Subject: Robot vacuum and mop with its own dock

Hello,

We sell floor-care appliances to households with hard floors, rugs and pets. Our customers want to stop emptying bins and wringing mops. Please design a robot that vacuums and mops in one run, and a dock that empties it, washes and dries its mop, refills its water and charges it. We plan 300,000 sets a year.

The robot must drive under furniture 125 mm off the floor and between chair legs 370 mm apart. It should travel at 0.3 m/s, cross door sills of 20 mm, map rooms in the dark and return to the dock by itself. We want 8,000 Pa of suction and sweeping right up to the skirting board. The mop should wipe a strip at least 230 mm wide in one pass, press down with at least 8 N, and stay clear of carpet with a 10 mm pile. A charge must last half an hour with everything at full power. Owners must be able to clear hair from whatever turns against the floor without tools.

The dock gets a space 410 mm wide, 540 mm deep and 510 mm high, lids shut and robot parked. It should hold at least 2.4 litres of clean water, 2.4 litres of dirty water and 2 litres of dust. Robot and dock together may weigh 13 kg.

The dock runs on 230 V and takes our stock mains cord, which has an IEC 60320 C7 connector. Both units must pass IEC 60335. Expect wet floors, grit, hair and detergent.

The manufacturer is an ordinary appliance maker. It has press, moulding and assembly shops, and suppliers for castings, sheet metal, turned and machined parts, extrusions, rubber, foam, springs, wire, gears, electronics, motors and pumps.

Regards,
Product management, floor care

The designer's answer:

## What the rooms and the dock demand

Height and width shape the robot; the dock's space shapes the tower. I allow 4.56 kg for the robot and 7.24 kg for the dock, 11.8 kg together. The robot then weighs 45 N, and in a bad moment one wheel carries all of it. The other hard cases are the 20 mm sill, the climb into the dock and the drag of a wet mop.

## Fitting everything under 125 mm

Roller and side brush lead, the wheels follow and the mop comes last, so no tyre crosses the wet strip. The dust bin sits over the battery. Its eight 18650 cells lie flat, 18.75 mm high. Standing 65 mm tall, they would lift the 51 mm deep bin past 125 mm.

A camera alone would save the turret but cannot map a dark room. A laser ranging head turns at 6 revolutions a second under a fixed cap. The top shell is at 93.5 mm and the cap at 113.5 mm. Power reaches the head by induction and data by light, so no cable twists. A small camera behind the bumper handles obstacles.

## Two mops instead of one

A single 230 mm disc behind the battery would end 70 mm past the tail. Two discs 126 mm apart end level with it. Each pad has five rounded corners, reaching 65.4 mm, and flats at 60.2 mm. One gear train drives both, so a corner always meets a flat: 65.4 + 60.2 = 125.6 mm, which leaves 0.4 mm. The swept circles overlap and leave no dry line between them.

Pressing with 10 N at a friction of 0.8 and a mean radius of 42 mm, the pads need 0.34 N m. The 12 W motor gives 18 mN m at 6,300 rpm; times 35, less a third for the gears, that is 0.42 N m at 180 rpm.

Leaving the mops in the dock before crossing carpet would cost a trip each time. Instead the whole mop drive slides on two steel posts. A spring on each post presses it down with 0.141 N/mm × 26 mm = 3.7 N. A crank on a small gearmotor raises it 13 mm, from 1 mm below the floor to 12 mm above. At mid-stroke it lifts about 12 N on a 6.5 mm throw, 0.08 N m against a rating of 0.12.

## Wheels that can drop

A motor in line with the left wheel would cut into the battery's corner. I put it on the pivot of a trailing arm, 57 mm ahead of the axle, and make the arm the gear case. It lies outboard of the tyre. Four stages give 53.3:1. The 6 W motor gives 11.5 mN m, so about 0.4 N m at the wheel after losses; I rate it at 0.3. Two wheels of 34 mm radius then push with 17.6 N, while a 10 degree slope takes 7.8 N.

The wheel drops about 25 mm from ride height. A spring gives 10.5 N on a 29.5 mm lug, 5.4 N at the tyre when docked. A much stiffer spring would lift the body off its ride stops and take load from the mops. At the 0.8 N m peak the last pinion sees 62 N, or 62/(5.2 × 0.8 × 0.3) = 50 MPa in acetal. That is high even with the driver's current limit, which is set at this peak. The pinion's fatigue life must be worked out, and its face widened if it falls short.

For sills, the belly's nose and the caster's leading side slope back from 21 mm up. The tyres carry lugs, because a smooth wheel on a 20 mm edge would need a friction of tan(acos(14/34)) = 2.2.

## Hair, crumbs and edges

One 39 mm roller with rubber blades and bristles turns at 1,200 rpm. Its 15 W motor gives 16 mN m, about 0.09 N m after 7.5:1, against 0.07 needed. The roller and its frame float together by 6 mm. A comb rakes the bristles when the roller reverses. Two sprung sliders free the guard when pinched, and the roller then tips out by hand. The side brush reaches 189 mm from the centreline, 25 mm beyond the body.

## A tower with a wet half and a dust half

Stacking the bag over the tanks would pass 510 mm: the tank handles already end near 450 mm and the bag is 138 mm high. So they stand side by side above the bay, tanks on one side, bag and 550 W suction motor on the other. Pumps, heater, supply and board sit in the base.

The robot backs up a ramp until its tail rests on a ledge. That fixes the height of its charging contacts, refill valve and emptying flap whatever the springs do. The pads scrub themselves on a ribbed tray in the wash well, and a 45 W heater dries them.

## Plastics at 300,000 sets

At a 40 second cycle, one cavity makes a year's supply in 3,300 hours, so nearly everything is injection moulded. Walls are mostly 1.6 to 3 mm, with draft or slides where a face must stay straight.

ABS makes the shells. The dock's floor, the tower's shells and the bag housing round the mains parts are flame-retardant ABS. Wheel arms and most gear-case halves are glass-filled nylon, to hold bearings and motors true. The bin is polycarbonate, and the gears are acetal, nylon and brass. Axles and posts are headed from wire, hexagon shafts sawn from bar, flat seals die cut.

## Bought parts, leads and hoses

Motors, blower, pumps, battery, bearings, sensors and the C8 inlet are bought. The main board lies ahead of the bin with its plugs round the edge. Most devices at the tail share a rear board and one loom. The mop motor's lead hangs in a bow that allows the lift. Robot hoses are 3 mm; dock hoses push onto barbs and pump nipples, and a hood covers the dock's board.

## Build and service

Wheel, roller, brush and mop modules are built on the bench. They drop into the chassis from above, followed by ducts, tank, blower, main board, panel, top, bumper, bin and lid. The battery and the bottom cover, with its ten screws, come next, then the side brush and the mops. The dock is built up from its floor. Owners lift out bin, bag and tanks, and pull the mops off their magnets.

## Check against the brief

The model that follows doesn't yet have the clips and hand-release seats I ask for under hair, the higher battery rating, the mop holders' key or the raised tank sensor. The clips, seats and battery rating hold up its release, because the brief demands them. Your answer on the drive wheels is needed by then too.

- **Height and width:** met, 113.5 mm and 329 mm over the bumper strip; only bristles reach further.
- **Speed:** met, 0.3 m/s at 85 rpm.
- **Sill of 20 mm:** to be tested. The shapes allow it; the tyres' bite decides.
- **Dark mapping:** met by the laser; the software is to be tested.
- **Return to dock:** to be tested. I estimate a tyre friction of 0.55 to 0.75, the weakest point of the layout. The pull needed on a wet ramp must be worked out, and treads or springs changed if the tyres can't give it.
- **Suction:** 8,000 Pa is the blower's rating; at the roller it is to be tested.
- **Skirting:** met for sweeping. Driving straight, the mop leaves 35 mm beside a wall.
- **Mop strip:** met, 257 mm. But a holder goes back onto its hexagon six ways, and in five the pads rub by up to 5 mm; it needs a key.
- **Mop force:** to be tested. Springs give 7.3 N; motor, bearings and spindles alone add 0.9 N, and I expect about 10 N in all. A robot much lighter than 4.56 kg could lift its tail near that.
- **Carpet:** 12 mm of lift on a hard floor; how far wheels sink in pile is to be tested.
- **Run time:** not yet met. 75 Wh over about 120 W is 37 minutes, but that is 8.3 A at 14.4 V, and the battery's supply is laid out for 8 A. Its protection and leads must be rated higher.
- **Hair without tools:** met for the roller and mops, missed for the side brush, which has one screw, and for the drive wheels, caster and tail roller, which do not come out by hand. The side brush must clip onto its shaft, and the caster wheel and tail roller into seats that let go by hand, with finger room beside the tail roller, which barely stands out of the belly; whether the clips hold on sills is to be tested. The drive wheels are shut in between gear case and chassis, with no cheap way out: may their hair be left to a service workshop?
- **Dock space:** met, 366 × 483 × 460 mm.
- **Tanks and bag:** met for clean water, about 2.9 litres, and for dust, 2.3. The dirty tank's sensor reports full at just under 2.5 litres, a thin margin that about 5 mm of error in its level would use up, so it must sit higher.
- **Mass:** 11.8 kg by allowance, to be weighed. My sum for the bare robot is nearer 3.2 kg, and the springs are to be tested at that. The balance comes first: if the sum shows the tail lifting, ballast within the allowance must hold it down.
- **Mains cord:** it fits the inlet, but the current isn't shown to. Heater, pumps and charging must rest while the suction motor runs. Its 550 W take 2.4 of the inlet's 2.5 A, before tolerance and power factor. The supplier must state its greatest current, and if the dock then passes 2.5 A, the motor must be smaller.
- **IEC 60335:** to be tested. The dock floor lies under the enclosed supply, where plain ABS would feed a fire, so it is moulded in the flame-retardant ABS of the tower's shells. That grade must be tested in detergent and at the ramp's snap hooks, as wash well and hooks are part of the floor.
- **Emptying, washing, drying, refilling, charging:** all drawn, to be tested.
- **Wet floors, grit and detergent:** to be tested. The robot's small ball bearings are sealed; the caster and tail roller run on plain ones.

design.py (build123d, millimetres) builds the pieces and their assembly, and ends with product, the parts list, where each made piece names the folder of its shop programs. Its other words: bodies: what moves as one, the first standing still; joins: how the copies of a body hold; joints: a tree, each at 0 in the pose drawn; stops: copies that meet at the end of a range; couples: gears, screws, belts and cables; followers: pushed along until they touch; springs: their two ends; cables: drawn only; order: each copy with the way it comes from, and how far; show: about six seconds of the product at work; bends: pressed aside as the other moves; yearly: how many are made in a year; spec: the ratings, loads, sizes and flows of such a product; drives: what moves each axis. Part 1 of 5:

FILE: design.py
"""Robot vacuum and mop with its emptying, washing and drying dock."""
import math
from functools import cache

from build123d import *

# Robot pieces: origin on the floor under the axle, x toward the tail, y to the robot's right. Dock pieces: origin under the middle of its back.

# mouldings and fasteners
WALL, DRAFT = 2.0, 0.6
SCREW, SMALL_SCREW = 2.9, 2.2                 # thread-forming screws, pilot 0.8 d
GRIP, LAND = 0.08, 2.7                        # press fits in plastic: interference, and the length that has no draft
PLAY, BEARING_GRIP = 0.1, 0.05                # round what is glued in; a bearing's interference in its seat
KNURLED, TURNING = -0.015, 0.12               # what a hole has over a pin where its knurl bites, and where it turns

# robot body
HALF_WIDTH, NOSE_X, NOSE_R, CORNER_R = 163.5, -188.5, 560, 118
KEEL, BELLY, SEAM, DECK, TOP, CAP_TOP = 7.5, 9.5, 22, 88, 93.5, 113.5
PROW = SEAM - 1                               # the slopes of the belly and the caster start here, above a sill of 20
FLOOR, FLOOR_TOP, BASIN = 30.3, 33, 24        # chassis floor and the basin under the mop drive
SHELL_FRONT, BUMPER_END, BUMPER_TOP, BUMPER_TRAVEL, BUMPER_ROCK = -55, -65, 91.7, 3, 1.5
LID_INSET, LID_END, LID_UNDER, LID_PIVOT, HINGE_Y, LID_SWING = 15.5, 31.7, 90.9, (44, 87), 127, 100
BIN_X, BIN_Y, BIN_FLOOR, BIN_GATE = (-94, -24), 90, 35, (-45, 0)
BIN_KEY, BAIL_PIVOT, BAIL_KNUCKLE, BAIL_SWING = (-74, 13), (-59, 88.9), 1.8, 93   # the key's x and width
BIN_HINGE, BIN_SWING, CATCH_X, CATCH_PIVOT, CATCH_WIDTH, CATCH_SWING = (87.6, 84), 115, -55, (-85.8, 70), 12, 12   # hinge and pivot: y, z
BUTTONS = [(-129, y) for y in (-19, 0, 19)]
COVER_SCREWS = [(-164, 36), (-160.5, -29), (-122, -123), (-84, 137), (-78, 88), (-63, -100.5), (-23, 46), (16, -32), (50, 132), (50, -132)]
SHELL_POSTS, POST_TOP = [(-150, 88), (-30, 103), (130, 81)], 76     # each side
CLIFFS = [(-168, 59, 81), (-106, 137, 21), (48, 145, -18)]          # x, y, angle; each side
CARPET_SENSOR, CARPET_D, SPEAKER, PUMP, PUMP_SCREW = (-154.5, 29.5), 12, (72, 121), (54, -54), (39.5, -49)
BATTERY_X, BATTERY_Y, BATTERY_SOCKET = (-71.5, 3.5), (-93, 39), (-14, -44)
BOARD_Z, BOARD_POSTS, BOARD_EARS = 76, [(-158, 14), (-147, -73)], [(-106, -74), (-106, 74)]
STOP_SCREW, CAMERA_SCREW, BUMPER_SPRING, BUMPER_SWITCH, DOCK_EYE = (-175, 18), (-170, 30), (44, 38), (-171, 62), (-162.5, 88)   # each side
PANEL_SCREW, CONTACT, REFILL_Z, REAR_BOARD_X, TAIL_EYE_Z = (146, 45), (22, 66), 46, 152.6, 77
EAR_OFF, EAR_Z, EAR_T, EAR_PILOT = 9.5, 3.9, 1.5, 5.6   # a sensor's screw lug: off its middle, above its foot, thickness; the pilot hole's depth

# gearing: each stage is module, driving teeth, driven teeth
PRESSURE, BACKLASH, SHIFT = math.radians(20), 0.1, 0.3
FIRST, SECOND, THIRD = (0.5, 12, 30), (0.6, 12, 36), (0.8, 12, 32)
WHEEL_STAGES = [FIRST, SECOND, THIRD, THIRD]                                        # 53.3 : 1
ROLLER_STAGES = [FIRST, SECOND, (0.6, 36, 36)]                                      # 7.5 : 1
BRUSH_STAGES = [(0.5, 12, 60), (0.5, 12, 72)]                                       # 30 : 1
MOP_STAGES = [FIRST, SECOND, (0.8, 12, 56), (0.8, 56, 56)]                          # 35 : 1
CASE_WALL, CASE_RIM, CASE_DEPTH = 1.6, 12.2, 13.8                                   # heights in a gear case, from the motor's face
GEAR_LOW, GEAR_HIGH, FACE, GEAR_WEB, JOURNAL_END = 2.2, 11.6, 4.0, 2.4, 12.6
SEAT, HEX, GEAR_PIN, GEAR_PIN_LENGTH = 4.4, 4.0, 2.0, 14                            # the 688 bearing's seat stands out by SEAT
RS365, RF320, RF300 = (2.3, 8, 16, 2.5), (2, 6.4, 17, 2), (2, 6.2, 16, 2)           # the motor frames' faces: shaft, boss, pitch of the holes, thread
ROLLER_AXLE_LENGTH, SPINDLE_LENGTH, AXLE_END = 21.5, 40, 11

# wheels and caster
TYRE_D, TYRE_WIDTH, RIM_D, LUGS = 68, 22, 58, 16
AXLE_Z, PIVOT_Z, ARM_Y, ARM_R = 22.8, 36, 140.6, 15.9
ARM_RISE, ARM_DROP, ARM_BOW, LUG_R, ROOF = 11, 15, 15.3, 29.5, 58.5            # the train bows upward, so that the arm's root stays above the belly
HOUSING_SCREWS = [(-84, 147), (-14, 111), (30, 111)]
CASTER_X, CASTER_TRAIL, CASTER_D = -161, 7, 19
TAIL_ROLLER, TAIL_ROLLER_D, TAIL_ROLLER_WIDTH = (38, 10.8), 11, 5                   # x, z

# roller, side brush and mops
ROLLER, ROLLER_D, ROLLER_Y, ROLLER_FLOAT, ROLLER_CASE_Y = (-113, 18.5), 39, (-102, 54), 6, 59.6
COMB, COMB_Y, COMB_RAKE, COMB_SWING, THROAT_Y = (-91.8, 5), (-104.5, 71.5), 20, 45, (-48, -2)
GUARD_X, GUARD_Y, GUARD_TABS, GUARD_MIDDLE = (-138.5, -76.5), (-112, 79), (-96, -22.5, 52), -16
GUARD_LINE = [(-143.4, 14), (-127, 4, 20), (-118, 2.3, 50), (-103, 1.5, 80), (-85, 1.5, 3), (-71.7, 14)]   # nose, sole and tail, from the side
FLOAT_PINS, SOCKET_TOP, FLOAT_HEAD = [(-145, -58), (-145, 14)], 40.7, 72
BRUSH, BRUSH_REACH, BRUSH_ANGLE = (-124, 105), 84, 172
MOP, PAD_R, PAD_LOBE, PAD_Z = (98, 63), 62.8, 2.6, (1, 10)
MOP_STROKE, MOP_LIFTED = 13, 2                # the pads go from 1 below the floor to 12 above it; as drawn they are 2 up
MOP_CASE_TOP, MOP_PIN, MOP_HEAD, MOP_SLEEVE, MOP_EAR = 44.3, (98, 97), 84, 26, 1.2
CAM, CAM_D, LIFT_MOTOR_X = (-16, 65.5), 6, 86 # the lift's crank: y and z of its axis, its pin, its motor's face

# lidar, air and water
LIDAR, CAP_D, RING_D, HEAD_D = (32, 0), 83, 104, 54
CAP_POSTS, LIDAR_SCREWS = (180, 54, -54), [(4, -28), (4, 28), (60, -28), (60, 28)]
LIDAR_BASE, BELT_Z, LIDAR_MOTOR, PULLEY_D, BELT_D = 72, 80, (32, -47), 8, 1.5
FAN, FAN_SEAT, DUCT_SCREWS = (30, 70), 43, [(12, 91), (54, 58)]
EMPTYING_Y, FLAP_ANGLE, FLAP_SEAT, EMPTYING_SCREWS = -76, -57.7, 3.2, [(12, -94), (75, -92)]
HOSE_SOCKET = 2.7                                                                   # the 3 mm hoses push in
TANK_X, TANK_Y, TANK_TOP, TANK_SCREWS = (-8.5, 30.5), (-59, 35), 58, [(38, -36), (38, 22)]

# dock
TOWER_DEPTH, TOWER_HALF, TOWER_CORNER, SIDE_CROWN, FACE_CROWN = 222, 183, 24, 1200, 4000
FOOT, SHELL_SEAM, WAIST, HOUSING_TOP, LID_BOTTOM, DOCK_TOP, SPLIT_Y = 1, -86, 192, 437, 438.6, 460, -13
BAY_HALF, BAY_TOP, BAY_LIP, BAY_BACK, NOSE_FACE = 171, 147, -211.5, -104, -120
RAMP_TIP, RAMP_JOINT, RAMP_HALF, CELL = -480, -294, 170, 34
RAMP_LINE = [(-480, 1.0), (-386, 9.6), (-345, 14.2), (-294, 22.5), (-264, 30), (-212, 34.2), (-100, 44)]
REAR_SCREW_Y, REAR_SCREW_Z, LUG_X = (-164, -65, 65, 164), (20.5, 168), -14
BASE_SCREWS, TOP_SCREWS = [(-188, 168), (-73, 168), (-96, 85), (-16, 80)], [(-203, 60), (-203, 135)]   # each side
FEET = [(-105, 130, 21), (-39, 98, 32)]                                             # x, y, diameter; each side
LID_PIN, HINGE_Z, LATCH_Z, LATCH_END = 0.9, 438, 457.6, 403                         # the pins stand LID_PIN off the tower's face
LID_Y, DOCK_LID_SWING = {-1: -97, 1: 80}, 180
SUCTION_MOTOR, RISER, PORT, BAG_FLOOR = (-135, -95), (-42, -136.5), (-136.5, 89), 306
BAG_POSTS = [(-200, -40), (-198, -158), (-40, -50)]

AXLE_AT, TILT, DOCKED, DRIVE_OUT = (-309.7, 51.2), 7.5, 25, 380
ROBOT = Pos(AXLE_AT[0], 0, AXLE_AT[1]) * Rot(0, -TILT, 0) * Pos(0, 0, -AXLE_Z)
HOME = Pos(DOCKED, 0, 0) * ROBOT
FLIP = Rot(180, 0, 0)


# ---------------------------------------------------------------- outlines
# An outline is a function of "grow" that gives a closed wire, so that walls, drafts and clearances all follow one shape.

def out_at(r, angle, about=(0, 0)):
    return about[0] + r * math.cos(math.radians(angle)), about[1] + r * math.sin(math.radians(angle))


def disc(d, at=(0, 0)):
    return lambda grow=0: Wire([Edge.make_circle(d / 2 + grow, Plane(origin=(at[0], at[1], 0), x_dir=(0.8, 0.6, 0), z_dir=(0, 0, 1)))])


def poly(corners, r=0):
    """Corners (x, y) or (x, y, radius)."""
    def wire(grow=0):
        ps, rs = [Vector(c[0], c[1]) for c in corners], [c[2] if len(c) > 2 else r for c in corners]
        if sum(a.cross(b).Z for a, b in zip(ps, ps[1:] + ps[:1])) < 0:
            ps, rs = ps[::-1], rs[::-1]
        bends = []
        for a, p, b, radius in zip(ps[-1:] + ps[:-1], ps, ps[1:] + ps[:1], rs):
            u, v = (p - a).normalized(), (b - p).normalized()
            turn = math.atan2(u.cross(v).Z, u.dot(v))
            out = Vector(u.Y + v.Y, -u.X - v.X).normalized()
            p = p + out * (grow / math.cos(turn / 2))
            radius = max(radius + math.copysign(1, turn) * grow, 0.2) if radius else 0
            run, sag = radius * abs(math.tan(turn / 2)), radius * (1 / math.cos(turn / 2) - 1)
            bends.append((p - u * run, p - out * math.copysign(sag, turn), p + v * run, radius))
        edges = []
        for (a, m, b, radius), following in zip(bends, bends[1:] + bends[:1]):
            edges += [Edge.make_three_point_arc(a, m, b)] if radius else []
            edges += [Edge.make_line(b, following[0])] if (b - following[0]).length > 1e-5 else []
        return Wire(edges)
    return wire


def rect(x0, x1, y0, y1, r=0):
    return poly([(x0, y0), (x1, y0), (x1, y1), (x0, y1)], r)


def tile(length, width, at=(0, 0), angle=0, r=0):
    return poly([out_at(v * width / 2, angle + 90, out_at(u * length / 2, angle, at)) for u, v in ((-1, -1), (1, -1), (1, 1), (-1, 1))], r)


def bar(a, b, width, r=0):
    return tile(math.dist(a, b), width, ((a[0] + b[0]) / 2, (a[1] + b[1]) / 2), math.degrees(math.atan2(b[1] - a[1], b[0] - a[0])), r)


def hexagon(flats, at=(0, 0), angle=0):
    return poly([out_at(flats / math.sqrt(3), angle + 60 * k, at) for k in range(6)])


def wrap(*circles):
    """A band drawn counter-clockwise round circles (x, y, r); it passes behind those with a negative radius."""
    def wire(grow=0):
        cs, runs = [(Vector(x, y), r + grow) for x, y, r in circles], []
        for (a, ra), (b, rb) in zip(cs, cs[1:] + cs[:1]):
            d = b - a
            lean = (ra - rb) / d.length
            n = d.normalized() * lean + Vector(d.Y, -d.X).normalized() * (math.sqrt(1 - lean * lean) if abs(lean) < 1 - 1e-9 else 0)
            runs.append((n, a + n * ra, b + n * rb))
        edges = []
        for (c, r), (n0, _, p0), (n1, p1, p2) in zip(cs, runs[-1:] + runs[:-1], runs):
            sweep = math.degrees(math.atan2(n0.cross(n1).Z, n0.dot(n1))) % 360 - (360 if r < 0 else 0)
            edges.append(Edge.make_three_point_arc(p0, c + n0.rotate(Axis.Z, sweep / 2) * r, p1))
            edges += [Edge.make_line(p1, p2)] if (p1 - p2).length > 1e-3 else []
        return Wire(edges)
    return wire


def slot(a, b, width):
    return wrap((*a, width / 2), (*b, width / 2))


def grown(outline, by):
    return lambda grow=0: outline(grow + by)


def toothed(module, teeth, shift=0, at=(0, 0), angle=0):
    """20 degree involute teeth, each flank one arc; a tooth points along angle."""
    pitch = module * teeth / 2
    base, tip, root = pitch * math.cos(PRESSURE), pitch + module * (1 + shift), pitch - module * (1.25 - shift)
    involute = lambda r: math.tan(a := math.acos(min(base / r, 1))) - a
    half = lambda r: math.degrees((math.pi / 2 + 2 * shift * math.tan(PRESSURE) - BACKLASH) / teeth + involute(pitch) - involute(r))
    low = base if base > root + 0.05 else root

    def wire(grow=0):
        edges = []
        for k in range(teeth):
            spot = lambda r, side, n=k: out_at(r, angle + 360 * n / teeth + side * half(r), at)
            edges += [Edge.make_line(spot(root, -1), spot(low, -1))] if low > root else []
            edges += [Edge.make_three_point_arc(*(spot(r, -1) for r in (low, 0.6 * low + 0.4 * tip, tip))), Edge.make_line(spot(tip, -1), spot(tip, 1)),
                      Edge.make_three_point_arc(*(spot(r, 1) for r in (tip, 0.6 * low + 0.4 * tip, low)))]
            edges += [Edge.make_line(spot(low, 1), spot(root, 1))] if low > root else []
            edges.append(Edge.make_line(spot(root, 1), spot(root, -1, k + 1)))
        return Wire(edges)
    return wire


# ---------------------------------------------------------------- features
SIDE = Plane(origin=(0, 0, 0), x_dir=(1, 0, 0), z_dir=(0, -1, 0))   # sketch x, z; heights run along -y
END = Plane.YZ                                                      # sketch y, z; heights run along +x


def stepped(outline, *levels, on=Plane.XY):
    """A ruled solid through the outline at (height, grow)."""
    return Solid.make_loft([outline(grow).moved(on.location * Pos(0, 0, z)) for z, grow in levels], ruled=True)


def prism(outline, z0, z1, draft=0.0, grow=0.0, on=Plane.XY):
    """The outline extruded from z0 to z1, narrowing by the draft."""
    if draft:
        return stepped(outline, (z0, grow), (z1, grow - lean(z1 - z0, draft)), on=on)
    return Solid.extrude(Face(outline(grow)).moved(on.location * Pos(0, 0, z0)), on.z_dir * (z1 - z0))


def lean(height, draft=DRAFT):
    return abs(height) * math.tan(math.radians(draft))


def fitted(outline, z0, z1, way=1):
    """A bore (way 1) or spigot (way -1) that is parallel over its land at z0, and drafted from there to z1."""
    land = z0 + math.copysign(LAND, z1 - z0)
    return stepped(outline, (z0, 0), (land, 0), (z1, way * lean(z1 - land)))


def seat(outline, z0, z1, way=1):
    """A close fit: its land at z0, a chamfer that leads in, and a relief that is drafted from there to z1."""
    up = math.copysign(1, z1 - z0)
    return stepped(outline, (z0, 0), (z0 + up * LAND, 0), (z0 + up * (LAND + 0.4), way * 0.3), (z1, way * (0.3 + lean(z1 - z0 - up * LAND, 1.5))))


def many(outlines):
    return [outlines] if callable(outlines) else list(outlines)


def pad(outlines, z0, z1, draft=DRAFT, grow=0.0, on=Plane.XY):
    """Extrusion feature; low walls need no draft."""
    add([prism(o, z0, z1, draft * (abs(z1 - z0) > 2.9), grow, on) for o in many(outlines)])


def pocket(outlines, z0, z1, draft=DRAFT, grow=0.0, on=Plane.XY):
    """Cut feature, from its mouth at z0 to its floor at z1."""
    add([prism(o, z0, z1, draft * (abs(z1 - z0) > 2.9), grow, on) for o in many(outlines)], mode=Mode.SUBTRACT)


def remove(*solids):
    add(list(solids), mode=Mode.SUBTRACT)


def discs(d, places):
    return [disc(d, at) for at in places]


def both(*places):
    """The places and their mirror images across y = 0."""
    return [(x, side * y) for x, y in places for side in (-1, 1)]


def bosses(places, z0, z1, screw=SCREW, depth=None, on=Plane.XY):
    """Screw bosses from their foot at z0 to their face at z1, with pilot holes."""
    way, depth = math.copysign(1, z1 - z0), depth or 3.5 * screw
    pad(discs(2.2 * screw + 2 * lean(z1 - z0), places), z0, z1, on=on)
    pocket(discs(0.8 * screw, places), z1, z1 - way * depth, on=on)


def turned(*profile):
    """Revolve feature about z, from (r, z) corners."""
    with BuildSketch(Plane.XZ) as section:
        Polygon(*profile, align=None)
    revolve(section.sketch, Axis.Z)


def rounded_top(solid, radius, end=-1):
    return solid.fillet(radius, solid.faces().sort_by(Axis.Z)[end].outer_wire().edges())


def box(x0, x1, y0, y1, z0, z1):
    return prism(rect(x0, x1, y0, y1), z0, z1)


def pipe(a, b, d):
    return prism(disc(d), 0, math.dist(a, b), on=Plane(origin=a, z_dir=Vector(b) - Vector(a)))


def hollow_posts(places, z0, z1, d, bore, hole, cap):
    """Tall posts, cored from behind the floor at z0, with a hole through the cap."""
    way = math.copysign(1, z1 - z0)
    pad(discs(d + 2 * lean(z1 - z0), places), z0 + way, z1)
    pocket(discs(bore + 2 * lean(z1 - z0), places), z0, z1 - way * cap)
    pocket(discs(hole, places), z1, z1 - way * cap)


# ---------------------------------------------------------------- gear trains
def spacing(stage):
    """Pinions are shifted out and their wheels in; wheels that also mesh with their like are unshifted."""
    module, driving, driven = stage
    return module * ((driving + driven) / 2 + shift_of(driving) + shift_of(driven))


def shift_of(teeth):
    return SHIFT if teeth == 12 else 0 if teeth in (36, 56) else -SHIFT


def train(stages, ways, end=None):
    """Centre and phase of each shaft from the motor on; ways: the direction of each stage; end: where the last shaft lies."""
    shafts = [((0, 0), 0)]
    for (module, driving, driven), way in zip(stages, ways):
        at, phase = shafts[-1]
        shafts.append((out_at(spacing((module, driving, driven)), way, at), way + 180 + 180 / driven + (way - phase) * driving / driven))
    dx, dy = (end[0] - shafts[-1][0][0], end[1] - shafts[-1][0][1]) if end else (0, 0)
    return [((x + dx, y + dy), phase) for (x, y), phase in shafts]


def shaft_place(shaft, z=0.0):
    return Pos(*shaft[0], z) * Rot(0, 0, shaft[1])


ARM_DIP = math.degrees(math.asin((spacing(FIRST) + spacing(SECOND)) * math.sin(math.radians(ARM_BOW)) / (2 * spacing(THIRD))))
WHEEL_TRAINS = [train(WHEEL_STAGES, [up * way for way in (ARM_BOW, ARM_BOW, -ARM_DIP, -ARM_DIP)]) for up in (1, -1)]   # left, right
WHEEL_TRAIN = WHEEL_TRAINS[0]
ARM_LENGTH = WHEEL_TRAIN[-1][0][0]
ARM_ANGLE = math.degrees(math.asin((PIVOT_Z - AXLE_Z) / ARM_LENGTH))
PIVOT_X = -ARM_LENGTH * math.cos(math.radians(ARM_ANGLE))
ARM = {side: Plane((PIVOT_X, side * ARM_Y, PIVOT_Z), (-PIVOT_X, 0, AXLE_Z - PIVOT_Z), (0, side, 0)).location for side in (-1, 1)}
ARM_SCREWS = [(12, -8.6), (8.4, 15)] + [out_at(k * 13.5, 90 - ARM_DIP, out_at(spacing(THIRD) / 2, -ARM_DIP, WHEEL_TRAIN[3][0])) for k in (-1, 1)]

ROLLER_WAY = 40
ROLLER_TRAIN = train(ROLLER_STAGES, [ROLLER_WAY] * 3, (0, 0))
ROLLER_CASE = Plane((ROLLER[0], ROLLER_CASE_Y, ROLLER[1]), (1, 0, 0), (0, 1, 0)).location
ROLLER_SCREWS = [out_at(side * 12, ROLLER_WAY + 90, out_at(r, ROLLER_WAY + 180)) for side in (-1, 1) for r in (10.8, 34.5)]

BRUSH_TRAIN = train(BRUSH_STAGES, [120, 160], (0, 0))
BRUSH_CASE = Pos(*BRUSH, FLOOR_TOP + CASE_DEPTH) * FLIP
BRUSH_EARS = [(-7, -23.5), (38, 5), (23, -42)]

MOP_WAY = math.degrees(math.asin((MOP[1] - spacing(MOP_STAGES[3]) / 2) / spacing(MOP_STAGES[3])))
MOP_TRAIN = train(MOP_STAGES, [70, 85, 10, 180 - MOP_WAY], (0, MOP[1]))
MOP_FAR = train([MOP_STAGES[3]] * 2, [-90, 180 + MOP_WAY], (0, -MOP[1]))
MOP_FAR = [(at, phase + way * MOP_TRAIN[3][1]) for (at, phase), way in zip(MOP_FAR[1:], (-1, 1))]
MOP_CASE = Pos(MOP[0], 0, MOP_CASE_TOP) * FLIP
MOP_SCREWS = both((-21, 42), (29, 52)) + [(41, 0)]


def gear_body(stage, z0, z1):
    """The driven wheel of a stage; large ones have a thinner web."""
    module, _, teeth = stage
    pad(toothed(module, teeth, shift_of(teeth)), z0, z1, 0)
    if module * teeth > 24:
        for face, way in ((z0, 1), (z1, -1)):
            remove(prism(disc(module * (teeth - 8)), face, face + way * (z1 - z0 - GEAR_WEB) / 2).cut(prism(disc(12), z0, z1)))


def compound_gear(driven, driving):
    with BuildPart() as gear:
        gear_body(driven, 0, FACE)
        pad(toothed(driving[0], driving[1], SHIFT), FACE, GEAR_HIGH - GEAR_LOW, 0)
        pocket(disc(GEAR_PIN + 0.1), 0, GEAR_HIGH - GEAR_LOW, 0)
    return gear.part


def make_first_gear():
    return compound_gear(FIRST, SECOND)


def make_second_gear():
    return compound_gear(SECOND, THIRD)


def make_third_gear():
    return compound_gear(THIRD, THIRD)


def make_brush_gear():
    return compound_gear(*BRUSH_STAGES)


def idler(stage):
    with BuildPart() as gear:
        gear_body(stage, 0, FACE)
        pad(disc(5), FACE, GEAR_HIGH - GEAR_LOW)
        pocket(disc(GEAR_PIN + 0.1), 0, GEAR_HIGH - GEAR_LOW, 0)
    return gear.part


def make_roller_idler():
    return idler(SECOND)


def make_mop_idler():
    return idler(MOP_STAGES[3])


def gear_hub(stage, z, z0, z1):
    """A wheel at height z on a hub whose two ends fit 688 bearings."""
    gear_body(stage, z, z + FACE)
    add([fitted(disc(8 + GRIP / 2), end, root) for end, root in ((z0, z + 1), (z1, z + FACE - 1))])


def output_gear(stage, z, mouth, floor):
    """It runs between two bearings; its shaft is pressed into a hexagon bore, down to a stop."""
    z0, z1, way = -SEAT, CASE_DEPTH + SEAT, math.copysign(1, mouth - floor)
    with BuildPart() as gear:
        gear_hub(stage, z, z0, z1)
        pad(disc(10), z, z0 + 5)
        pad(disc(10), z + FACE, z1 - 5)
        remove(stepped(hexagon(HEX - GRIP), (floor, 0), (floor + way * 8, 0), (mouth - way * 0.6, 0.12), (mouth, 0.5)))
        pocket(disc(2.4), z0 + z1 - mouth, floor)
    return gear.part


def make_wheel_gear():
    """As wide as its pinion, and pressed onto the axle's knurl against a shoulder."""
    middle = (WHEEL_GEAR_Z + GEAR_HIGH) / 2
    with BuildPart() as gear:
        gear_body(THIRD, WHEEL_GEAR_Z, GEAR_HIGH)
        remove(stepped(disc(AXLE_KNURL - 0.05), (WHEEL_GEAR_Z, 0.3), (WHEEL_GEAR_Z + 0.5, 0), (middle, 0), (GEAR_HIGH, 0)))
    return gear.part


def make_roller_gear():
    return output_gear(SECOND, GEAR_HIGH - FACE, -SEAT, AXLE_END)


def make_brush_output_gear():
    """Its own shaft reaches down through the bearing; the brush is screwed to the hexagon at its end."""
    z, top, bearing_end = GEAR_HIGH - FACE, CASE_DEPTH - JOURNAL_END, CASE_DEPTH + SEAT
    neck, end = (FLOOR_TOP + CASE_DEPTH - height for height in (HUB_TOP, HUB_SOCKET))
    with BuildPart() as gear:
        gear_hub(BRUSH_STAGES[1], z, top, bearing_end)
        add(prism(disc(10.4), z + FACE, bearing_end - 5, 7))
        pad(disc(7.8), bearing_end, neck)
        pad(hexagon(BRUSH_HEX, angle=(-BRUSH_ANGLE - BRUSH_TRAIN[-1][1]) % 60), neck, end)
        pocket(disc(4.2), top, end - 9.5)
        pocket(disc(0.8 * SMALL_SCREW), end, end - 9.5)
    return gear.part


def make_mop_gear():
    return output_gear(MOP_STAGES[3], GEAR_LOW, CASE_DEPTH + SEAT, MOP_CASE_TOP - SPINDLE_END - SPINDLE_LENGTH)


PINION_LENGTH, SHAFT_KNURL = 4.5, 0.04   # the knurl on a motor's shaft stands so much over the reamed bore that is pressed onto it


def motor_pinion(shaft):
    with BuildPart() as pinion:
        pad(toothed(FIRST[0], FIRST[1], SHIFT), 0, PINION_LENGTH, 0)
        pocket(disc(shaft), 0, PINION_LENGTH, 0)
    return pinion.part


def make_motor_pinion():
    return motor_pinion(RS365[0])


def make_brush_pinion():
    return motor_pinion(RF320[0])


def hexagon_bar(length):
    with BuildPart() as stock:
        pad(hexagon(HEX), 0, length, 0)
    return stock.part


WHEEL_GEAR_Z, AXLE_HEAD, AXLE_HEX, AXLE_SEAT, AXLE_KNURL, AXLE_JOURNAL = GEAR_LOW + FACE + 0.2, -16.6, 9, 8.005, 6, 4.97   # the seat is k5
BUSH_D, BUSH_LENGTH, BUSH_Z = 8, 3, GEAR_HIGH + 0.2   # sintered bush 5 x 8 x 3


def axle_profile(stock=0.0):
    """Head, blank of the hexagon, bearing seat, knurl and journal; stock: what is left on for grinding."""
    steps = [(13, AXLE_HEAD - 1.5, AXLE_HEAD), (10.6, AXLE_HEAD, -SEAT), (AXLE_SEAT + stock, -SEAT, WHEEL_GEAR_Z), (AXLE_KNURL, WHEEL_GEAR_Z, GEAR_HIGH), (AXLE_JOURNAL + stock, GEAR_HIGH, BUSH_Z + BUSH_LENGTH - 0.6)]
    end = BUSH_Z + BUSH_LENGTH - 0.2
    return [(0, AXLE_HEAD - 1.5)] + [(d / 2, z) for d, *ends in steps for z in ends] + [((AXLE_JOURNAL + stock) / 2 - 0.4, end), (0, end)]


def make_axle():
    """Its head keeps the wheel on, its hexagon drives it, and the hexagon's end bears on the bearing's inner ring."""
    with BuildPart() as axle:
        turned(*axle_profile())
        remove(prism(disc(13), AXLE_HEAD, -SEAT).cut(prism(hexagon(AXLE_HEX), AXLE_HEAD, -SEAT)))
    return axle.part


def make_roller_axle():
    return hexagon_bar(ROLLER_AXLE_LENGTH)


def make_spindle():
    return hexagon_bar(SPINDLE_LENGTH)


def centres(shafts):
    return [at for at, _ in shafts]


def motor_screws(shafts, face=RS365):
    """The motor's two holes lie square to its first stage."""
    (a, _), (b, _) = shafts[:2]
    way = math.degrees(math.atan2(b[1] - a[1], b[0] - a[0]))
    return [out_at(face[2] / 2, way + turn, a) for turn in (90, -90)], way


def case_face(outer, way, pins, pin_fit, bearings, journals, slotted=False):
    """Pin holes with lead-ins, bearing seats and plain journals in one wall of a gear case; way points from its outer face inward."""
    inner, (x0, y0), d = outer + way * CASE_WALL, pins[-1], GEAR_PIN + pin_fit
    ways = [math.degrees(math.atan2(y - y0, x - x0)) for x, y in pins]
    holes = [slot(out_at(-0.2, a, at), out_at(0.2, a, at), d) if slotted and at != pins[-1] else disc(d, at) for at, a in zip(pins, ways)]
    pad(discs(5, pins) + discs(11, journals), inner, inner + way * 0.5)
    remove(*[stepped(o, (outer, 0), (inner + way * 0.1, 0), (inner + way * 0.5, 0.3)) for o in holes])
    if journals:
        pocket(discs(8.15, journals), inner + way * 0.5, outer + way * 1.1)
    if bearings:
        pad(discs(20, bearings), outer, outer - way * SEAT, 1.5)
        remove(*[seat(o, outer + way * (5 - SEAT), outer - way * SEAT) for o in discs(16 - BEARING_GRIP, bearings)])
        pocket(discs(12, bearings), outer, inner)


def gear_tray(outline, shafts, pins, bearings=(), journals=(), screws=(), face=RS365):
    pad(outline, CASE_RIM, 0)
    pocket(outline, CASE_RIM, CASE_WALL, grow=-CASE_WALL)
    case_face(0, 1, pins, KNURLED, bearings, journals)
    pocket([disc(face[1] + 0.1, shafts[0][0])] + discs(face[3] + 0.2, motor_screws(shafts, face)[0]), 0, CASE_WALL)
    if screws:
        bosses(screws, CASE_WALL, CASE_RIM, SMALL_SCREW, CASE_RIM - CASE_WALL)


def gear_cover(outline, pins, bearings=(), screws=()):
    pad([outline] + discs(5.4, screws), CASE_RIM, CASE_DEPTH)
    case_face(CASE_DEPTH, -1, pins, 0.04, bearings, [], len(pins) > 1)
    if screws:
        pocket(discs(SMALL_SCREW + 0.2, screws), CASE_RIM, CASE_DEPTH)


def pin_places(pins):
    """The pins are pressed in flush with the motor's face, and run right through the cover."""
    return [Pos(*at, 0) for at in pins]


# ---------------------------------------------------------------- wheel modules
ARM_OUTLINE = wrap((0, 0, ARM_R), (22, -13.4, -6), (*WHEEL_TRAIN[3][0], ARM_R), (ARM_LENGTH, 0, ARM_R), (*WHEEL_TRAIN[3][0], ARM_R), (*WHEEL_TRAIN[2][0], 13.9))
SLEEVE_D, SLEEVE_LENGTH = 31.4, 24
SPRING_Y, SPRING_Z, SPRING_POST = ARM_Y + CASE_RIM - 1.5, PIVOT_Z + LUG_R, 14
TRIP_PIN, TRIP_R, TRIP_Y = 4, 25.8, 144.6   # the pin that presses the drop switch: its diameter, its radius on the arm, and where it bears
SWITCH_X = PIVOT_X + TRIP_R * math.sin(math.radians(ARM_DROP)) + TRIP_PIN / 2 + 0.6   # pressed in by 2 at full drop; it trips 3 above that at the tyre
SWITCH_SCREW, SWITCH_LUG = (SWITCH_X + 3, TRIP_Y - 3.5 - EAR_OFF), 2.5


def make_left_wheel_arm():
    with BuildPart() as arm:
        gear_tray(ARM_OUTLINE, WHEEL_TRAIN, centres(WHEEL_TRAIN[1:4]), centres(WHEEL_TRAIN[4:]), screws=ARM_SCREWS)
        add(prism(disc(SLEEVE_D), 0, -SLEEVE_LENGTH, DRAFT).cut(prism(disc(28.4), -SLEEVE_LENGTH, 0, DRAFT)))   # the pivot, round the motor
        upright = 90 + ARM_ANGLE
        pad(bar(out_at(ARM_R - 1.2, upright), out_at(LUG_R + 4, upright), 8), CASE_RIM, CASE_RIM - 2.9)      # spring lug
        pocket(disc(2.5, out_at(LUG_R, upright)), CASE_RIM, CASE_RIM - 2.9)
        pad(disc(TRIP_PIN, out_at(TRIP_R, upright)), CASE_RIM - 2.9, TRIP_Y - ARM_Y - 1.6)
    return arm.part


def make_right_wheel_arm():
    return mirror(make_left_wheel_arm(), Plane.XZ)


def make_arm_cover():
    with BuildPart() as cover:
        gear_cover(ARM_OUTLINE, centres(WHEEL_TRAIN[1:4]), screws=ARM_SCREWS)
        pad(disc(BUSH_D + 3.4, (ARM_LENGTH, 0)), CASE_RIM, BUSH_Z)
        pad(disc(BUSH_D + 3.4, (ARM_LENGTH, 0)), CASE_DEPTH, BUSH_Z + BUSH_LENGTH + 1.1)
        pocket(disc(BUSH_D - GRIP / 2, (ARM_LENGTH, 0)), BUSH_Z, BUSH_Z + BUSH_LENGTH, 0)
    return cover.part


def make_right_arm_cover():
    return mirror(make_arm_cover(), Plane.XZ)


WHEEL_OUT, WHEEL_IN = -0.6, -0.6 - TYRE_WIDTH


def hub_envelope():
    return prism(disc(RIM_D), WHEEL_IN, WHEEL_OUT, DRAFT)


def make_wheel_hub():
    web, floor = WHEEL_OUT - WALL, -SEAT - 0.5
    with BuildPart() as hub:
        add(hub_envelope())
        pocket(disc(RIM_D), WHEEL_IN, web, grow=-WALL)
        pad(disc(26), web, floor - WALL, 1.5)
        pad([tile(RIM_D - 2, 1.3, angle=60 * k) for k in range(3)], web, AXLE_HEAD)
        pad(disc(AXLE_HEX + 5.4), web, AXLE_HEAD, 1)
        pocket(disc(22), WHEEL_OUT, floor, 1.5)
        remove(fitted(hexagon(AXLE_HEX - GRIP), floor, AXLE_HEAD))
        remove(prism(disc(RIM_D - 3.4), WHEEL_OUT, WHEEL_OUT - 0.7).cut(prism(disc(RIM_D - 7), 0, web)))
    return hub.part


def make_tyre():
    middle, r = (WHEEL_IN + WHEEL_OUT) / 2, TYRE_D / 2
    with BuildPart() as tyre:
        for row, side in enumerate((WHEEL_OUT, WHEEL_IN)):
            pad(disc(TYRE_D), middle, side)
            angles = [360 * (k + row / 2) / LUGS for k in range(LUGS)]
            pocket([tile(4.4, 3.4, out_at(r, a), a, 0.8) for a in angles], side, middle)
            pocket([tile(1.5, 5, out_at(r - 2.4, a + 180 / LUGS), a + 180 / LUGS, 0.6) for a in angles], side, side + (middle - side) / 4)
        remove(hub_envelope())
    return tyre.part


def pivot_bore(side, grow=0.0):
    """The arm's sleeve with its running clearance."""
    return prism(disc(SLEEVE_D + 0.3, (PIVOT_X, PIVOT_Z)), -side * ARM_Y, -side * (ARM_Y - 30), DRAFT, grow, SIDE)


SADDLES, RIDE_STOP = [(117, 119.6), (137.6, 140.2)], 5.5


def wheel_arch(inset):
    """The housing's two solids: over the arm and over the tyre."""
    low = poly([(-79, SADDLES[0][0]), (-40, SADDLES[0][0]), (-40, 120), (22, 120), (22, 159), (-49, 159), (-49, 154.5), (-79, 154.5)])
    roof = prism(poly([(-60, 0), (60, 0), (60, 30 - 1.4 * inset), (18 - 0.4 * inset, 72 - inset), (-60, 72 - inset)]), -100, -170, on=SIDE)
    return [prism(low, FLOOR_TOP, ROOF - inset, DRAFT, -inset), prism(rect(-39, 40, 114, 143.2, 3), FLOOR_TOP, 74, DRAFT, -inset) & roof]


def make_right_wheel_housing():
    lug_front, lug_back = (PIVOT_X + way * (4 + (ROOF - PIVOT_Z) * math.sin(math.radians(a))) / math.cos(math.radians(a)) for way, a in ((-1, ARM_RISE + 2), (1, ARM_DROP)))
    with BuildPart() as housing:
        add(wheel_arch(0))
        pad([slot(at, out_at(6, way, at), 8) for at, way in zip(HOUSING_SCREWS, (0, 90, 90))], FLOOR_TOP, FLOOR_TOP + WALL)
        pad([rect(39, LID_PIVOT[0] + 4, y - 1.1, y + 1.1) for y in (HINGE_Y - 8.6, HINGE_Y + 8.6)], FLOOR_TOP, LID_PIVOT[1] - 2.15, 0.5, 0.3)   # keep the lid's pins up
        remove(*wheel_arch(WALL))
        pocket(rect(-77, -46, 150, 160), FLOOR_TOP, ROOF - WALL)
        pad(rect(-78, -39.5, *SADDLES[1]), ROOF - 1, FLOOR_TOP)
        remove(pivot_bore(1), prism(rect(PIVOT_X - 15.9, PIVOT_X + 15.9, 110, ARM_Y), FLOOR_TOP, PIVOT_Z, 3))
        axle_x, axle_z = out_at(ARM_LENGTH, ARM_RISE - ARM_ANGLE, (PIVOT_X, PIVOT_Z))
        pad(rect(RIDE_STOP, RIDE_STOP + 2.5, 143, 157.5), ROOF - 1, axle_z + math.sqrt(ARM_R ** 2 - (RIDE_STOP - axle_x) ** 2), grow=0.1)   # ride stop
        pocket(rect(lug_front, lug_back, SPRING_Y - 1.7, SPRING_Y + 4), ROOF, ROOF - WALL)                    # the lug's slot ends the drop
        pocket(tile(TRIP_PIN + 1, 8, (PIVOT_X, TRIP_Y + 2)), ROOF, ROOF - WALL)                               # passes over the trip pin
        pad(tile(1.4, 12, (SWITCH_X + 6.7, TRIP_Y - 3.5)), ROOF, ROOF + 1.8)                                  # backs the drop switch
        bosses([SWITCH_SCREW], ROOF, ROOF + SWITCH_LUG, SMALL_SCREW, SWITCH_LUG + WALL)
        pad(rect(SPRING_POST, SPRING_POST + 3, ARM_Y + 1.6, SPRING_Y + 6), ROOF, SPRING_Z + 4)                # the spring's post, tied to the arch and buttressed
        pad([tile(7, 1.6, (SPRING_POST + 3.8, SPRING_Y + k)) for k in (-4, 4)], ROOF, SPRING_Z + 2)
        pocket(rect(SPRING_POST - 1, SPRING_POST + 4, SPRING_Y - 0.7, SPRING_Y + 0.7), SPRING_Z + 4, SPRING_Z)
        pocket(discs(SCREW + 0.3, HOUSING_SCREWS), FLOOR_TOP, FLOOR_TOP + WALL)
    return housing.part


def make_left_wheel_housing():
    return mirror(make_right_wheel_housing(), Plane.XZ)


# ---------------------------------------------------------------- caster
FORK_FOOT, FORK_TOP, STEM_TOP = 7, 22.5, 40
FORK_FOOT_D, FORK_D = 24, 38.6


def fork_cone(inset):
    levels = [(disc(FORK_FOOT_D, (CASTER_TRAIL, 0)), FORK_FOOT), (disc(FORK_D), PROW), (disc(FORK_D), FORK_TOP)]
    return Solid.make_loft([outline(-inset).moved(Pos(0, 0, z)) for outline, z in levels], ruled=True)


def make_caster_fork():
    well = rect(CASTER_TRAIL - 10.2, CASTER_TRAIL + 10.2, -7.4, 7.4, 3)
    with BuildPart() as fork:
        add(fork_cone(0))
        remove(fork_cone(2.3) & prism(disc(FORK_D), FORK_FOOT + 1.8, FORK_TOP))
        add(prism(well, FORK_FOOT, FORK_TOP, DRAFT, 1.8) & fork_cone(1))
        pad(disc(6.6), 8, FORK_TOP)
        add(fitted(disc(6.5), FORK_TOP, STEM_TOP, -1))
        pocket(well, 6.9, FORK_TOP - 2.2)
        pocket(disc(0.8 * SCREW), STEM_TOP, STEM_TOP - 10.5)
        pocket(disc(3), 7, STEM_TOP - 12)
        remove(*caster_pin_rooms())
    return fork.part


def caster_pin_rooms():
    """The pin passes freely through the cone, and is tight in the walls of the wheel's well."""
    at = lambda y: (CASTER_TRAIL, y, CASTER_D / 2)
    return [pipe(at(s * 6), at(s * 10), GEAR_PIN - GRIP / 2).fuse(pipe(at(s * 9.6), at(s * 60), 3)) for s in (-1, 1)]


def make_caster_wheel():
    r = CASTER_D / 2
    with BuildPart() as wheel:
        with BuildSketch(Plane.XZ):
            with BuildLine():
                ThreePointArc((r - 2.2, -7), (r, 0), (r - 2.2, 7))
                Polyline((r - 2.2, 7), (1.05, 7), (1.05, -7), (r - 2.2, -7))
            make_face()
        revolve(axis=Axis.Z)
        for way in (-1, 1):
            remove(prism(disc(12.2), way * 7, way, 1).cut(prism(disc(5.4), way, way * 7, 1)))
    return wheel.part


def make_tail_roller():
    """Keeps the tail from catching on a threshold."""
    with BuildPart() as roller:
        for way in (-1, 1):
            add(rounded_top(prism(disc(TAIL_ROLLER_D), 0, way * TAIL_ROLLER_WIDTH / 2), 1, -1 if way > 0 else 0))
            pocket(disc(TAIL_ROLLER_D - 4), way * TAIL_ROLLER_WIDTH / 2, way * 1.2)
            pad(disc(3), 0, way * 5.4)
    return roller.part

# ---------------------------------------------------------------- roller module
ROLLER_OUTLINE = wrap((0, 0, 13.7), (*ROLLER_TRAIN[0][0], 14.6))
FRAME_Y, FRAME_BOTTOM = (ROLLER_Y[0] - 7, ROLLER_CASE_Y), 12
THROAT = rect(ROLLER[0] - 9, ROLLER[0] + 9, *THROAT_Y, 4)
THROAT_TOP, BOOT_TOP = 48, 67
HOOK, TAB_GRIP, TAB_HALF = FRAME_BOTTOM + WALL + 0.1, 2.1, 5   # tabs and sliders reach over the frame's flange at HOOK
SLIDER_X, SLIDER_WIDTH, SLIDER_TRAVEL, SLIDER_AXIS = -83, 4.8, 3, 7.5
SPRING_SEAT, SLIDER_TAIL, RECESS_ENDS, THUMB, SLIDER_ROOF = 29, 41, (45, 69.5), (51, 55.5), (9, 10.5)   # from the guard's middle, each way; the roof's heights
COMB_BAR, COMB_TOOTH, COMB_PIN = (-2.6, 3.3, 1.2), 6.4, (1.5, 8)   # the bar's front, heel and half thickness
COMB_AT = Pos(COMB[0], 0, COMB[1]) * Rot(0, COMB_RAKE, 0)


def make_roller_case():
    with BuildPart() as case:
        gear_tray(ROLLER_OUTLINE, ROLLER_TRAIN, centres(ROLLER_TRAIN[1:3]), [(0, 0)], screws=ROLLER_SCREWS)
    return case.part


def make_roller_case_cover():
    with BuildPart() as cover:
        gear_cover(ROLLER_OUTLINE, centres(ROLLER_TRAIN[1:3]), [(0, 0)], ROLLER_SCREWS)
    return cover.part


def tunnel(inset):
    x, z = ROLLER
    r = ROLLER_D / 2 + 3.2 - inset
    arch = prism(poly([(x - r - 0.4, FRAME_BOTTOM), (x + r + 0.4, FRAME_BOTTOM), (x + r, z + r, r - 1), (x - r, z + r, r - 1)]), -70, 120, on=SIDE)
    return arch & prism(rect(-200, 0, FRAME_Y[0] + inset, FRAME_Y[1] - inset), FRAME_BOTTOM, 60, DRAFT)


def at_sliders(x0, x1, near, far, r=0):
    """A rectangle at each of the guard's two sliders."""
    return [rect(x0, x1, GUARD_MIDDLE + s * near, GUARD_MIDDLE + s * far, r) for s in (-1, 1)]


def comb_stop():
    """A finger whose two faces meet the back of the comb's bar, one at each end of its swing."""
    (x, z), half = COMB, COMB_SWING / 2
    apex = out_at(COMB_BAR[2] / math.cos(math.radians(half)), 90 - COMB_RAKE - half, COMB)
    return poly([out_at(2.5, -COMB_RAKE, apex), (x + 3.4, FRAME_BOTTOM), (x + 0.1, FRAME_BOTTOM), out_at(1.6, 180 - COMB_RAKE - COMB_SWING, apex), apex])


def open_seat(x, z, d, y0, y1):
    """A half-round seat across an end wall, open downward."""
    return prism(wrap((x, z, d / 2), (x, -20, d / 2 + 0.5)), -y0, -y1, on=SIDE)


def float_web(y):
    """It ties a sleeve to the flange."""
    flange, back = FRAME_BOTTOM + WALL, ROLLER[0] - 6
    side = poly([(GUARD_X[0], flange), (back, flange), (back, SOCKET_TOP), (GUARD_X[0] - 1.3, SOCKET_TOP)])
    return prism(poly([(y - 1.3, flange), (y + 1.3, flange), (y + 0.9, SOCKET_TOP), (y - 0.9, SOCKET_TOP)]), GUARD_X[0] - 2, back, on=END) & prism(side, -y - 2, -y + 2, on=SIDE)


def make_roller_frame():
    (x, z), flange, front = ROLLER, FRAME_BOTTOM + WALL, SLIDER_X - SLIDER_WIDTH / 2
    with BuildPart() as frame:
        add(tunnel(0))
        pad(poly([(GUARD_X[0], GUARD_Y[0], 5), (GUARD_X[1], GUARD_Y[0], 5), (GUARD_X[1], FRAME_Y[1]), (GUARD_X[0], FRAME_Y[1])]), FRAME_BOTTOM, flange)
        pad(THROAT, z + 10, THROAT_TOP, grow=WALL)
        pad([bar((px + 3.5, py), (x - 6, py), 1.8) for px, py in FLOAT_PINS], SOCKET_TOP, FLOAT_HEAD - ROLLER_FLOAT - 12)
        add([float_web(py) for _, py in FLOAT_PINS])
        pad(discs(9.4, FLOAT_PINS), SOCKET_TOP, FLOAT_HEAD - ROLLER_FLOAT)
        pad([tile(3.4, 1.6, (GUARD_X[0] + 1.7, GUARD_TABS[1] + s * (TAB_HALF + 0.9))) for s in (-1, 1)], flange, flange + WALL)   # centre the guard by its middle tab
        pad(at_sliders(front - 5.6, front - 0.1, THUMB[1] + 0.2, THUMB[1] + 2.4), flange, flange + 2.8)
        remove(tunnel(WALL))
        pocket(THROAT, z, THROAT_TOP)
        pocket(at_sliders(front - TAB_GRIP - 0.6, front + SLIDER_WIDTH + 0.3, THUMB[0] - SLIDER_TRAVEL, THUMB[1] + 0.2), FRAME_BOTTOM, flange)
        remove(*[fitted(o, FLOAT_HEAD - ROLLER_FLOAT, SOCKET_TOP) for o in discs(5.2, FLOAT_PINS)])
        remove(open_seat(x, z, 20.2, FRAME_Y[1] - 3, FRAME_Y[1] + 1), open_seat(x, z, 10, GUARD_Y[0] - 1, FRAME_Y[0] + 3))
        add([prism(comb_stop(), -y - 2, -y + 2, on=SIDE) & prism(tile(20, 2.4, (COMB[0], y)), FRAME_BOTTOM, 0, DRAFT) for y in (GUARD_MIDDLE - 20, GUARD_MIDDLE + 20)])
    return frame.part


def guard_hull(inset):
    """A boat: its nose slopes at 31 degrees from inside the belly, so that it lets crumbs through and rides up a rug's edge."""
    (y0, y1), top = GUARD_Y, 30
    side = poly([(GUARD_LINE[0][0], top), *GUARD_LINE, (GUARD_LINE[-1][0], top)])
    ends = poly([(y0 - 2.5, top), (y0 - 2.5, 13.5), (y0 + 5.6, 0.5), (y1 - 5.6, 0.5), (y1 + 2.5, 13.5), (y1 + 2.5, top)])
    scoop = stepped(disc(76, BRUSH), (0.5 + inset, 4.8), (4.5 + inset, -14.4))   # over the side brush's tufts
    hull = prism(rect(*GUARD_X, y0, y1, 5), 0, FRAME_BOTTOM, grow=-inset) & prism(side, -90, 120, grow=-inset, on=SIDE) & prism(ends, -150, -60, grow=-inset, on=END)
    return hull.cut(scoop)


def comb_pin_rooms(fit):
    return [pipe((COMB[0], y - s * (COMB_PIN[1] / 2 + 0.5), COMB[1]), (COMB[0], y + s * 60, COMB[1]), COMB_PIN[0] + fit) for y, s in zip(COMB_Y, (-1, 1))]


TAB_WINDOWS = [rect(GUARD_X[0] - 0.2, GUARD_X[0] + TAB_GRIP + 0.4, y - TAB_HALF - 0.1, y + TAB_HALF + 0.1) for y in GUARD_TABS]
THUMB_RECESSES = at_sliders(SLIDER_X - SLIDER_WIDTH / 2 - 0.15, GUARD_X[1] + 1, *RECESS_ENDS)


def make_roller_guard():
    """Three tabs hook over the frame's flange in front and two sliders behind; the comb lies open in a slot behind the window."""
    (x, z), nose, top = ROLLER, GUARD_X[0], FRAME_BOTTOM
    slot_front, slot_back = COMB[0] - 7.2, COMB[0] + 3.9
    channel = (SLIDER_X - SLIDER_WIDTH / 2 - 0.15, SLIDER_X + SLIDER_WIDTH / 2 + 0.15)
    spring_box = poly([(slot_back + 1, 3.5), (channel[1], 3.5), (GUARD_X[1] - 1, 6.4), (GUARD_X[1] - 1, 10), (slot_back + 1, 10)])
    with BuildPart() as guard:
        add(guard_hull(0))
        add([prism(rect(nose - 2.6, nose + 8, y - 7.5, y + 7.5), top, 5, DRAFT).cut(under([(nose - 3, 10.4), (nose + 9, 5.9)])) for y in GUARD_TABS])
        remove(guard_hull(WALL))
        ribs = [rect(x - 2.2, x + 2.2, GUARD_Y[0] + 1, FRAME_Y[0] + 2), rect(nose, slot_front, FRAME_Y[1] - 2, FRAME_Y[1] - 0.3)]
        ribs += at_sliders(slot_back - 1, GUARD_X[1], SPRING_SEAT - WALL, RECESS_ENDS[1] + WALL)
        add([prism(o, 0, top, DRAFT, 0.1) & guard_hull(WALL / 2) for o in ribs])
        add([prism(tile(5, 11, (COMB[0], y + s * 4.5)), 0, COMB[1] + 2.4, DRAFT) & guard_hull(WALL / 2) for y, s in zip(COMB_Y, (-1, 1))])
        add([prism(spring_box, -90, 120, on=SIDE) & prism(o, top, 0, DRAFT) for o in at_sliders(-100, -70, SPRING_SEAT - WALL, RECESS_ENDS[0] + 1)])
        pad(rect(x - 2.1, x + 2.1, FRAME_Y[0] - 1, FRAME_Y[0] + 1.9), top, z - 5)                            # holds the idle bush up
        pad([rect(nose - 2.6, nose - 0.1, y - 7.5, y + 7.5) for y in GUARD_TABS], top, HOOK + WALL)
        pad([rect(nose - 1, nose + TAB_GRIP, y - TAB_HALF, y + TAB_HALF) for y in GUARD_TABS], HOOK, HOOK + WALL)
        pocket(TAB_WINDOWS, 5, top)
        pocket([rect(x - 17.5, COMB[0], ROLLER_Y[0], ROLLER_Y[1] + 2, 1), rect(slot_front, slot_back, COMB_Y[0] - 0.4, COMB_Y[1] + 0.4)], top, 0)
        remove(prism(slot(ROLLER, (x + TAB_GRIP + 0.3, z), 20.8), -ROLLER_Y[1], -GUARD_Y[1] - 1, on=SIDE))   # clears the gear case's bearings
        pocket(at_sliders(*channel, SPRING_SEAT, THUMB[1]), top, SLIDER_AXIS - 2, grow=0.05)
        pocket(at_sliders(*channel, THUMB[1] - 1, RECESS_ENDS[1]), top, SLIDER_ROOF[1], grow=0.05)
        pocket(THUMB_RECESSES, 0, SLIDER_ROOF[0])
        remove(*comb_pin_rooms(KNURLED))
    return guard.part


def make_guard_slider():
    """Pinched toward its fellow, it frees the guard; the ramp on its hook lets the guard be pressed shut."""
    (back, face), (low, high), half = THUMB, SLIDER_ROOF, SLIDER_WIDTH / 2
    lip, tail = face + SLIDER_TRAVEL + 2.5, SLIDER_AXIS - 1.9
    side = poly([(SLIDER_TAIL, tail), (back, tail), (back, 3, 1), (face, 3, 1), (face, low - 1.7), (lip, low - 1.7), (lip, low - 0.1), (face, low - 0.1), (face, high + 0.1), (lip, high + 0.1),
                 (lip, FRAME_BOTTOM - 0.1), (face, FRAME_BOTTOM - 0.1), (face, HOOK), (face + 2.5, HOOK), (face + 2.5, HOOK + 0.7), (face, HOOK + 4), (back, HOOK + 4), (back, tail + 3.8), (SLIDER_TAIL, tail + 3.8)])
    with BuildPart() as slider:
        pad(side, -half, half, 0, on=END)
        for way in (-1, 1):
            pocket(rect(back + 1.3, face - 1.3, 4.5, HOOK + 2.5, 0.5), way * half, way * 0.8, on=END)
        add(pipe((0, SLIDER_TAIL, SLIDER_AXIS), (0, SLIDER_TAIL - 2, SLIDER_AXIS), 2.6))                      # the spring's spigot
    return slider.part


def make_comb():
    """A pawl, built flat about its pins: sweeping, the roller flicks its teeth aside; reversing, it draws them down to their stop, 0.7 deep in its rows."""
    (front, heel, half), (first, last) = COMB_BAR, COMB_Y
    teeth = [first + 2.5 + 3 * k for k in range(int((last - first - 5) / 3) + 1)]
    with BuildPart() as comb:
        pad(rect(front, heel, first, last), -half, half)
        pad([poly([(front, y - 0.9), (front, y + 0.9), (-COMB_TOOTH, y + 0.45), (-COMB_TOOTH, y - 0.45)]) for y in teeth], -0.7, 0.7)
        add([pipe((0, y, 0), (0, y - s * 5.5, 0), 4) for y, s in zip(COMB_Y, (-1, 1))])
        remove(*[room.moved(COMB_AT.inverse()) for room in comb_pin_rooms(TURNING)])
    return comb.part


ROLLER_LENGTH, CORE_D, ROLLER_TWIST, CAP_FLANGE, ROLLER_SOCKET = ROLLER_Y[1] - ROLLER_Y[0] - 4, 24, 70, 1.6, 7.6


def make_roller_tube():
    with BuildPart() as tube:
        pad(disc(CORE_D), 0, ROLLER_LENGTH, 0)
        pocket(disc(CORE_D - 3), 0, ROLLER_LENGTH, 0)
    return tube.part


def chevron(r0, r1, thickness, angle):
    """A V-shaped blade along the roller."""
    half = ROLLER_LENGTH / 2
    section = lambda z: bar(out_at(r0, a := angle + ROLLER_TWIST * abs(z - half) / half), out_at(r1, a), thickness)().moved(Pos(0, 0, z))
    return [Solid.make_loft([section(start + half * k / 4) for k in range(5)]) for start in (0, half)]


def make_roller_blades():
    with BuildPart() as blades:
        pad(disc(CORE_D + 4), 0, ROLLER_LENGTH, 0)
        add([half for k in range(3) for half in chevron(CORE_D / 2 + 1, ROLLER_D / 2, 1.8, 120 * k)])
        pocket(disc(CORE_D), 0, ROLLER_LENGTH, 0)
    return blades.part


def bristle_row():
    half, root = ROLLER_LENGTH / 2, CORE_D / 2 + 2
    spots = [(z, ROLLER_TWIST * abs(z - half) / half) for z in range(4, ROLLER_LENGTH - 2, 4)]
    with BuildPart() as row:
        add(chevron(root - 0.5, root + 1.5, 4, 0))
        add([prism(disc(2), 0, ROLLER_D / 2 - root - 1.2, -3, on=Plane((*out_at(root + 1, a), z), z_dir=(*out_at(1, a), 0))) for z, a in spots])
        pocket(disc(2 * root), -1, ROLLER_LENGTH + 1, 0)
    return row.part


def three_lobes(d):
    """A triangle round a circle of d, its corners rounded."""
    return poly([out_at(d, 120 * k) for k in range(3)], 2)


def make_roller_cap():
    """Fits both ends: its three-lobed socket takes the driver or the idle journal."""
    with BuildPart() as cap:
        pad(disc(CORE_D + 6), -CAP_FLANGE, 0)
        add(seat(disc(CORE_D - 3 - PLAY), 0, 12, -1).cut(prism(disc(CORE_D - 6.8), 12, 0, 1.5)))
        pad(three_lobes(ROLLER_SOCKET), 0, 5, 1.5, 1.7)
        remove(stepped(three_lobes(ROLLER_SOCKET), (-CAP_FLANGE, 0.4), (-1.1, 0), (2, 0), (5, 0.04)))
    return cap.part


def make_roller_driver():
    """Its three lobes stand 1.5 beyond the socket's flats; its nose is eased, so that the roller tips out by hand once the guard is off."""
    length = ROLLER_AXLE_LENGTH - AXLE_END - SEAT
    with BuildPart() as driver:
        add(stepped(three_lobes(ROLLER_SOCKET - 0.3), (0, 0), (4.2, 0), (length, -0.3)))
        remove(*[fitted(hexagon(HEX - GRIP), length / 2, end) for end in (0, length)])
    return driver.part


def make_roller_journal():
    with BuildPart() as journal:
        pad(disc(12), 0, 1.9)
        pad(three_lobes(ROLLER_SOCKET), 0, -LAND, grow=GRIP / 2)
        pocket(disc(5), -LAND, 0)
        pad(disc(3.9), 1.9, 7.9, 0)
    return journal.part


def make_roller_bush():
    with BuildPart() as bush:
        turned((2.05, 0), (7, 0), (7, 3.1), (5, 3.1), (5, 5.4), (2.05, 5.4))
    return bush.part


BOOT_MOUTH = rect(*THROAT_Y, 53, BOOT_TOP - 1.5, 3)
WELL_FRONT = BIN_X[0] - WALL


def make_suction_boot():   # its lip slides on the bin well as the frame floats
    with BuildPart() as boot:
        add(rounded_top(prism(THROAT, THROAT_TOP - 4, BOOT_TOP, grow=WALL + 1.5), 3))
        pad(BOOT_MOUTH, ROLLER[0], WELL_FRONT - 0.1, 0, 1.5, END)
        pad(BOOT_MOUTH, WELL_FRONT - 0.9, WELL_FRONT + 0.6, 0, ROLLER_FLOAT - 0.5, END)
        remove(*boot_rooms())
    return boot.part


def boot_rooms():
    return [prism(THROAT, 30, THROAT_TOP, grow=WALL - 0.55).fuse(prism(THROAT, THROAT_TOP, BOOT_TOP - 2.2)), prism(BOOT_MOUTH, ROLLER[0], -60, on=END)]


FLOAT_PIN, MOP_GUIDE_PIN = (FLOAT_HEAD - FLOOR, 9), (MOP_HEAD - FLOOR, 11.6)   # length and head; their feet are knurled


def pin_profile(length, head):
    return [(0, 0), (2.2, 0), (2.5, 0.6), (2.5, length), (head / 2, length), (head / 2, length + 1.5), (head / 2 - 0.3, length + 1.8), (0, length + 1.8)]


def guide_pin(length, head):
    with BuildPart() as pin:
        turned(*pin_profile(length, head))
    return pin.part


def make_float_pin():
    return guide_pin(*FLOAT_PIN)


def make_mop_guide_pin():
    return guide_pin(*MOP_GUIDE_PIN)


# ---------------------------------------------------------------- side brush
BRUSH_OUTLINE = wrap((0, 0, 20.7), (*BRUSH_TRAIN[0][0], 13.2), (*BRUSH_TRAIN[1][0], 17.7))
BRUSH_SCREWS = [(BRUSH[0] + x, BRUSH[1] - y) for x, y in BRUSH_EARS]
HUB_TOP, HUB_SOCKET, HUB_FLOOR, HUB_RIM, BRUSH_HEX = 14, 7, 5.4, 8.8, 6
ARM_END, TUFT_ROOT, TUFT_Z, TUFT_DROOP = 25.5, 20.5, 5.6, 17   # the tufts leave the hub aslant; free, their tips would lie 14 below the floor


def brush_ears(z0, z1):
    add([prism(slot(at, (0.8 * at[0] + 3, 0.8 * at[1] - 2), 7.5), z0, z1).cut(prism(BRUSH_OUTLINE, z0 - 3, z1 + 3, grow=-1)) for at in BRUSH_EARS])
    pocket(discs(SCREW + 0.3, BRUSH_EARS), z0, z1)


def make_brush_case():
    with BuildPart() as case:
        gear_tray(BRUSH_OUTLINE, BRUSH_TRAIN, centres(BRUSH_TRAIN[1:2]), journals=[(0, 0)], face=RF320)
        brush_ears(CASE_RIM - WALL, CASE_RIM)
    return case.part
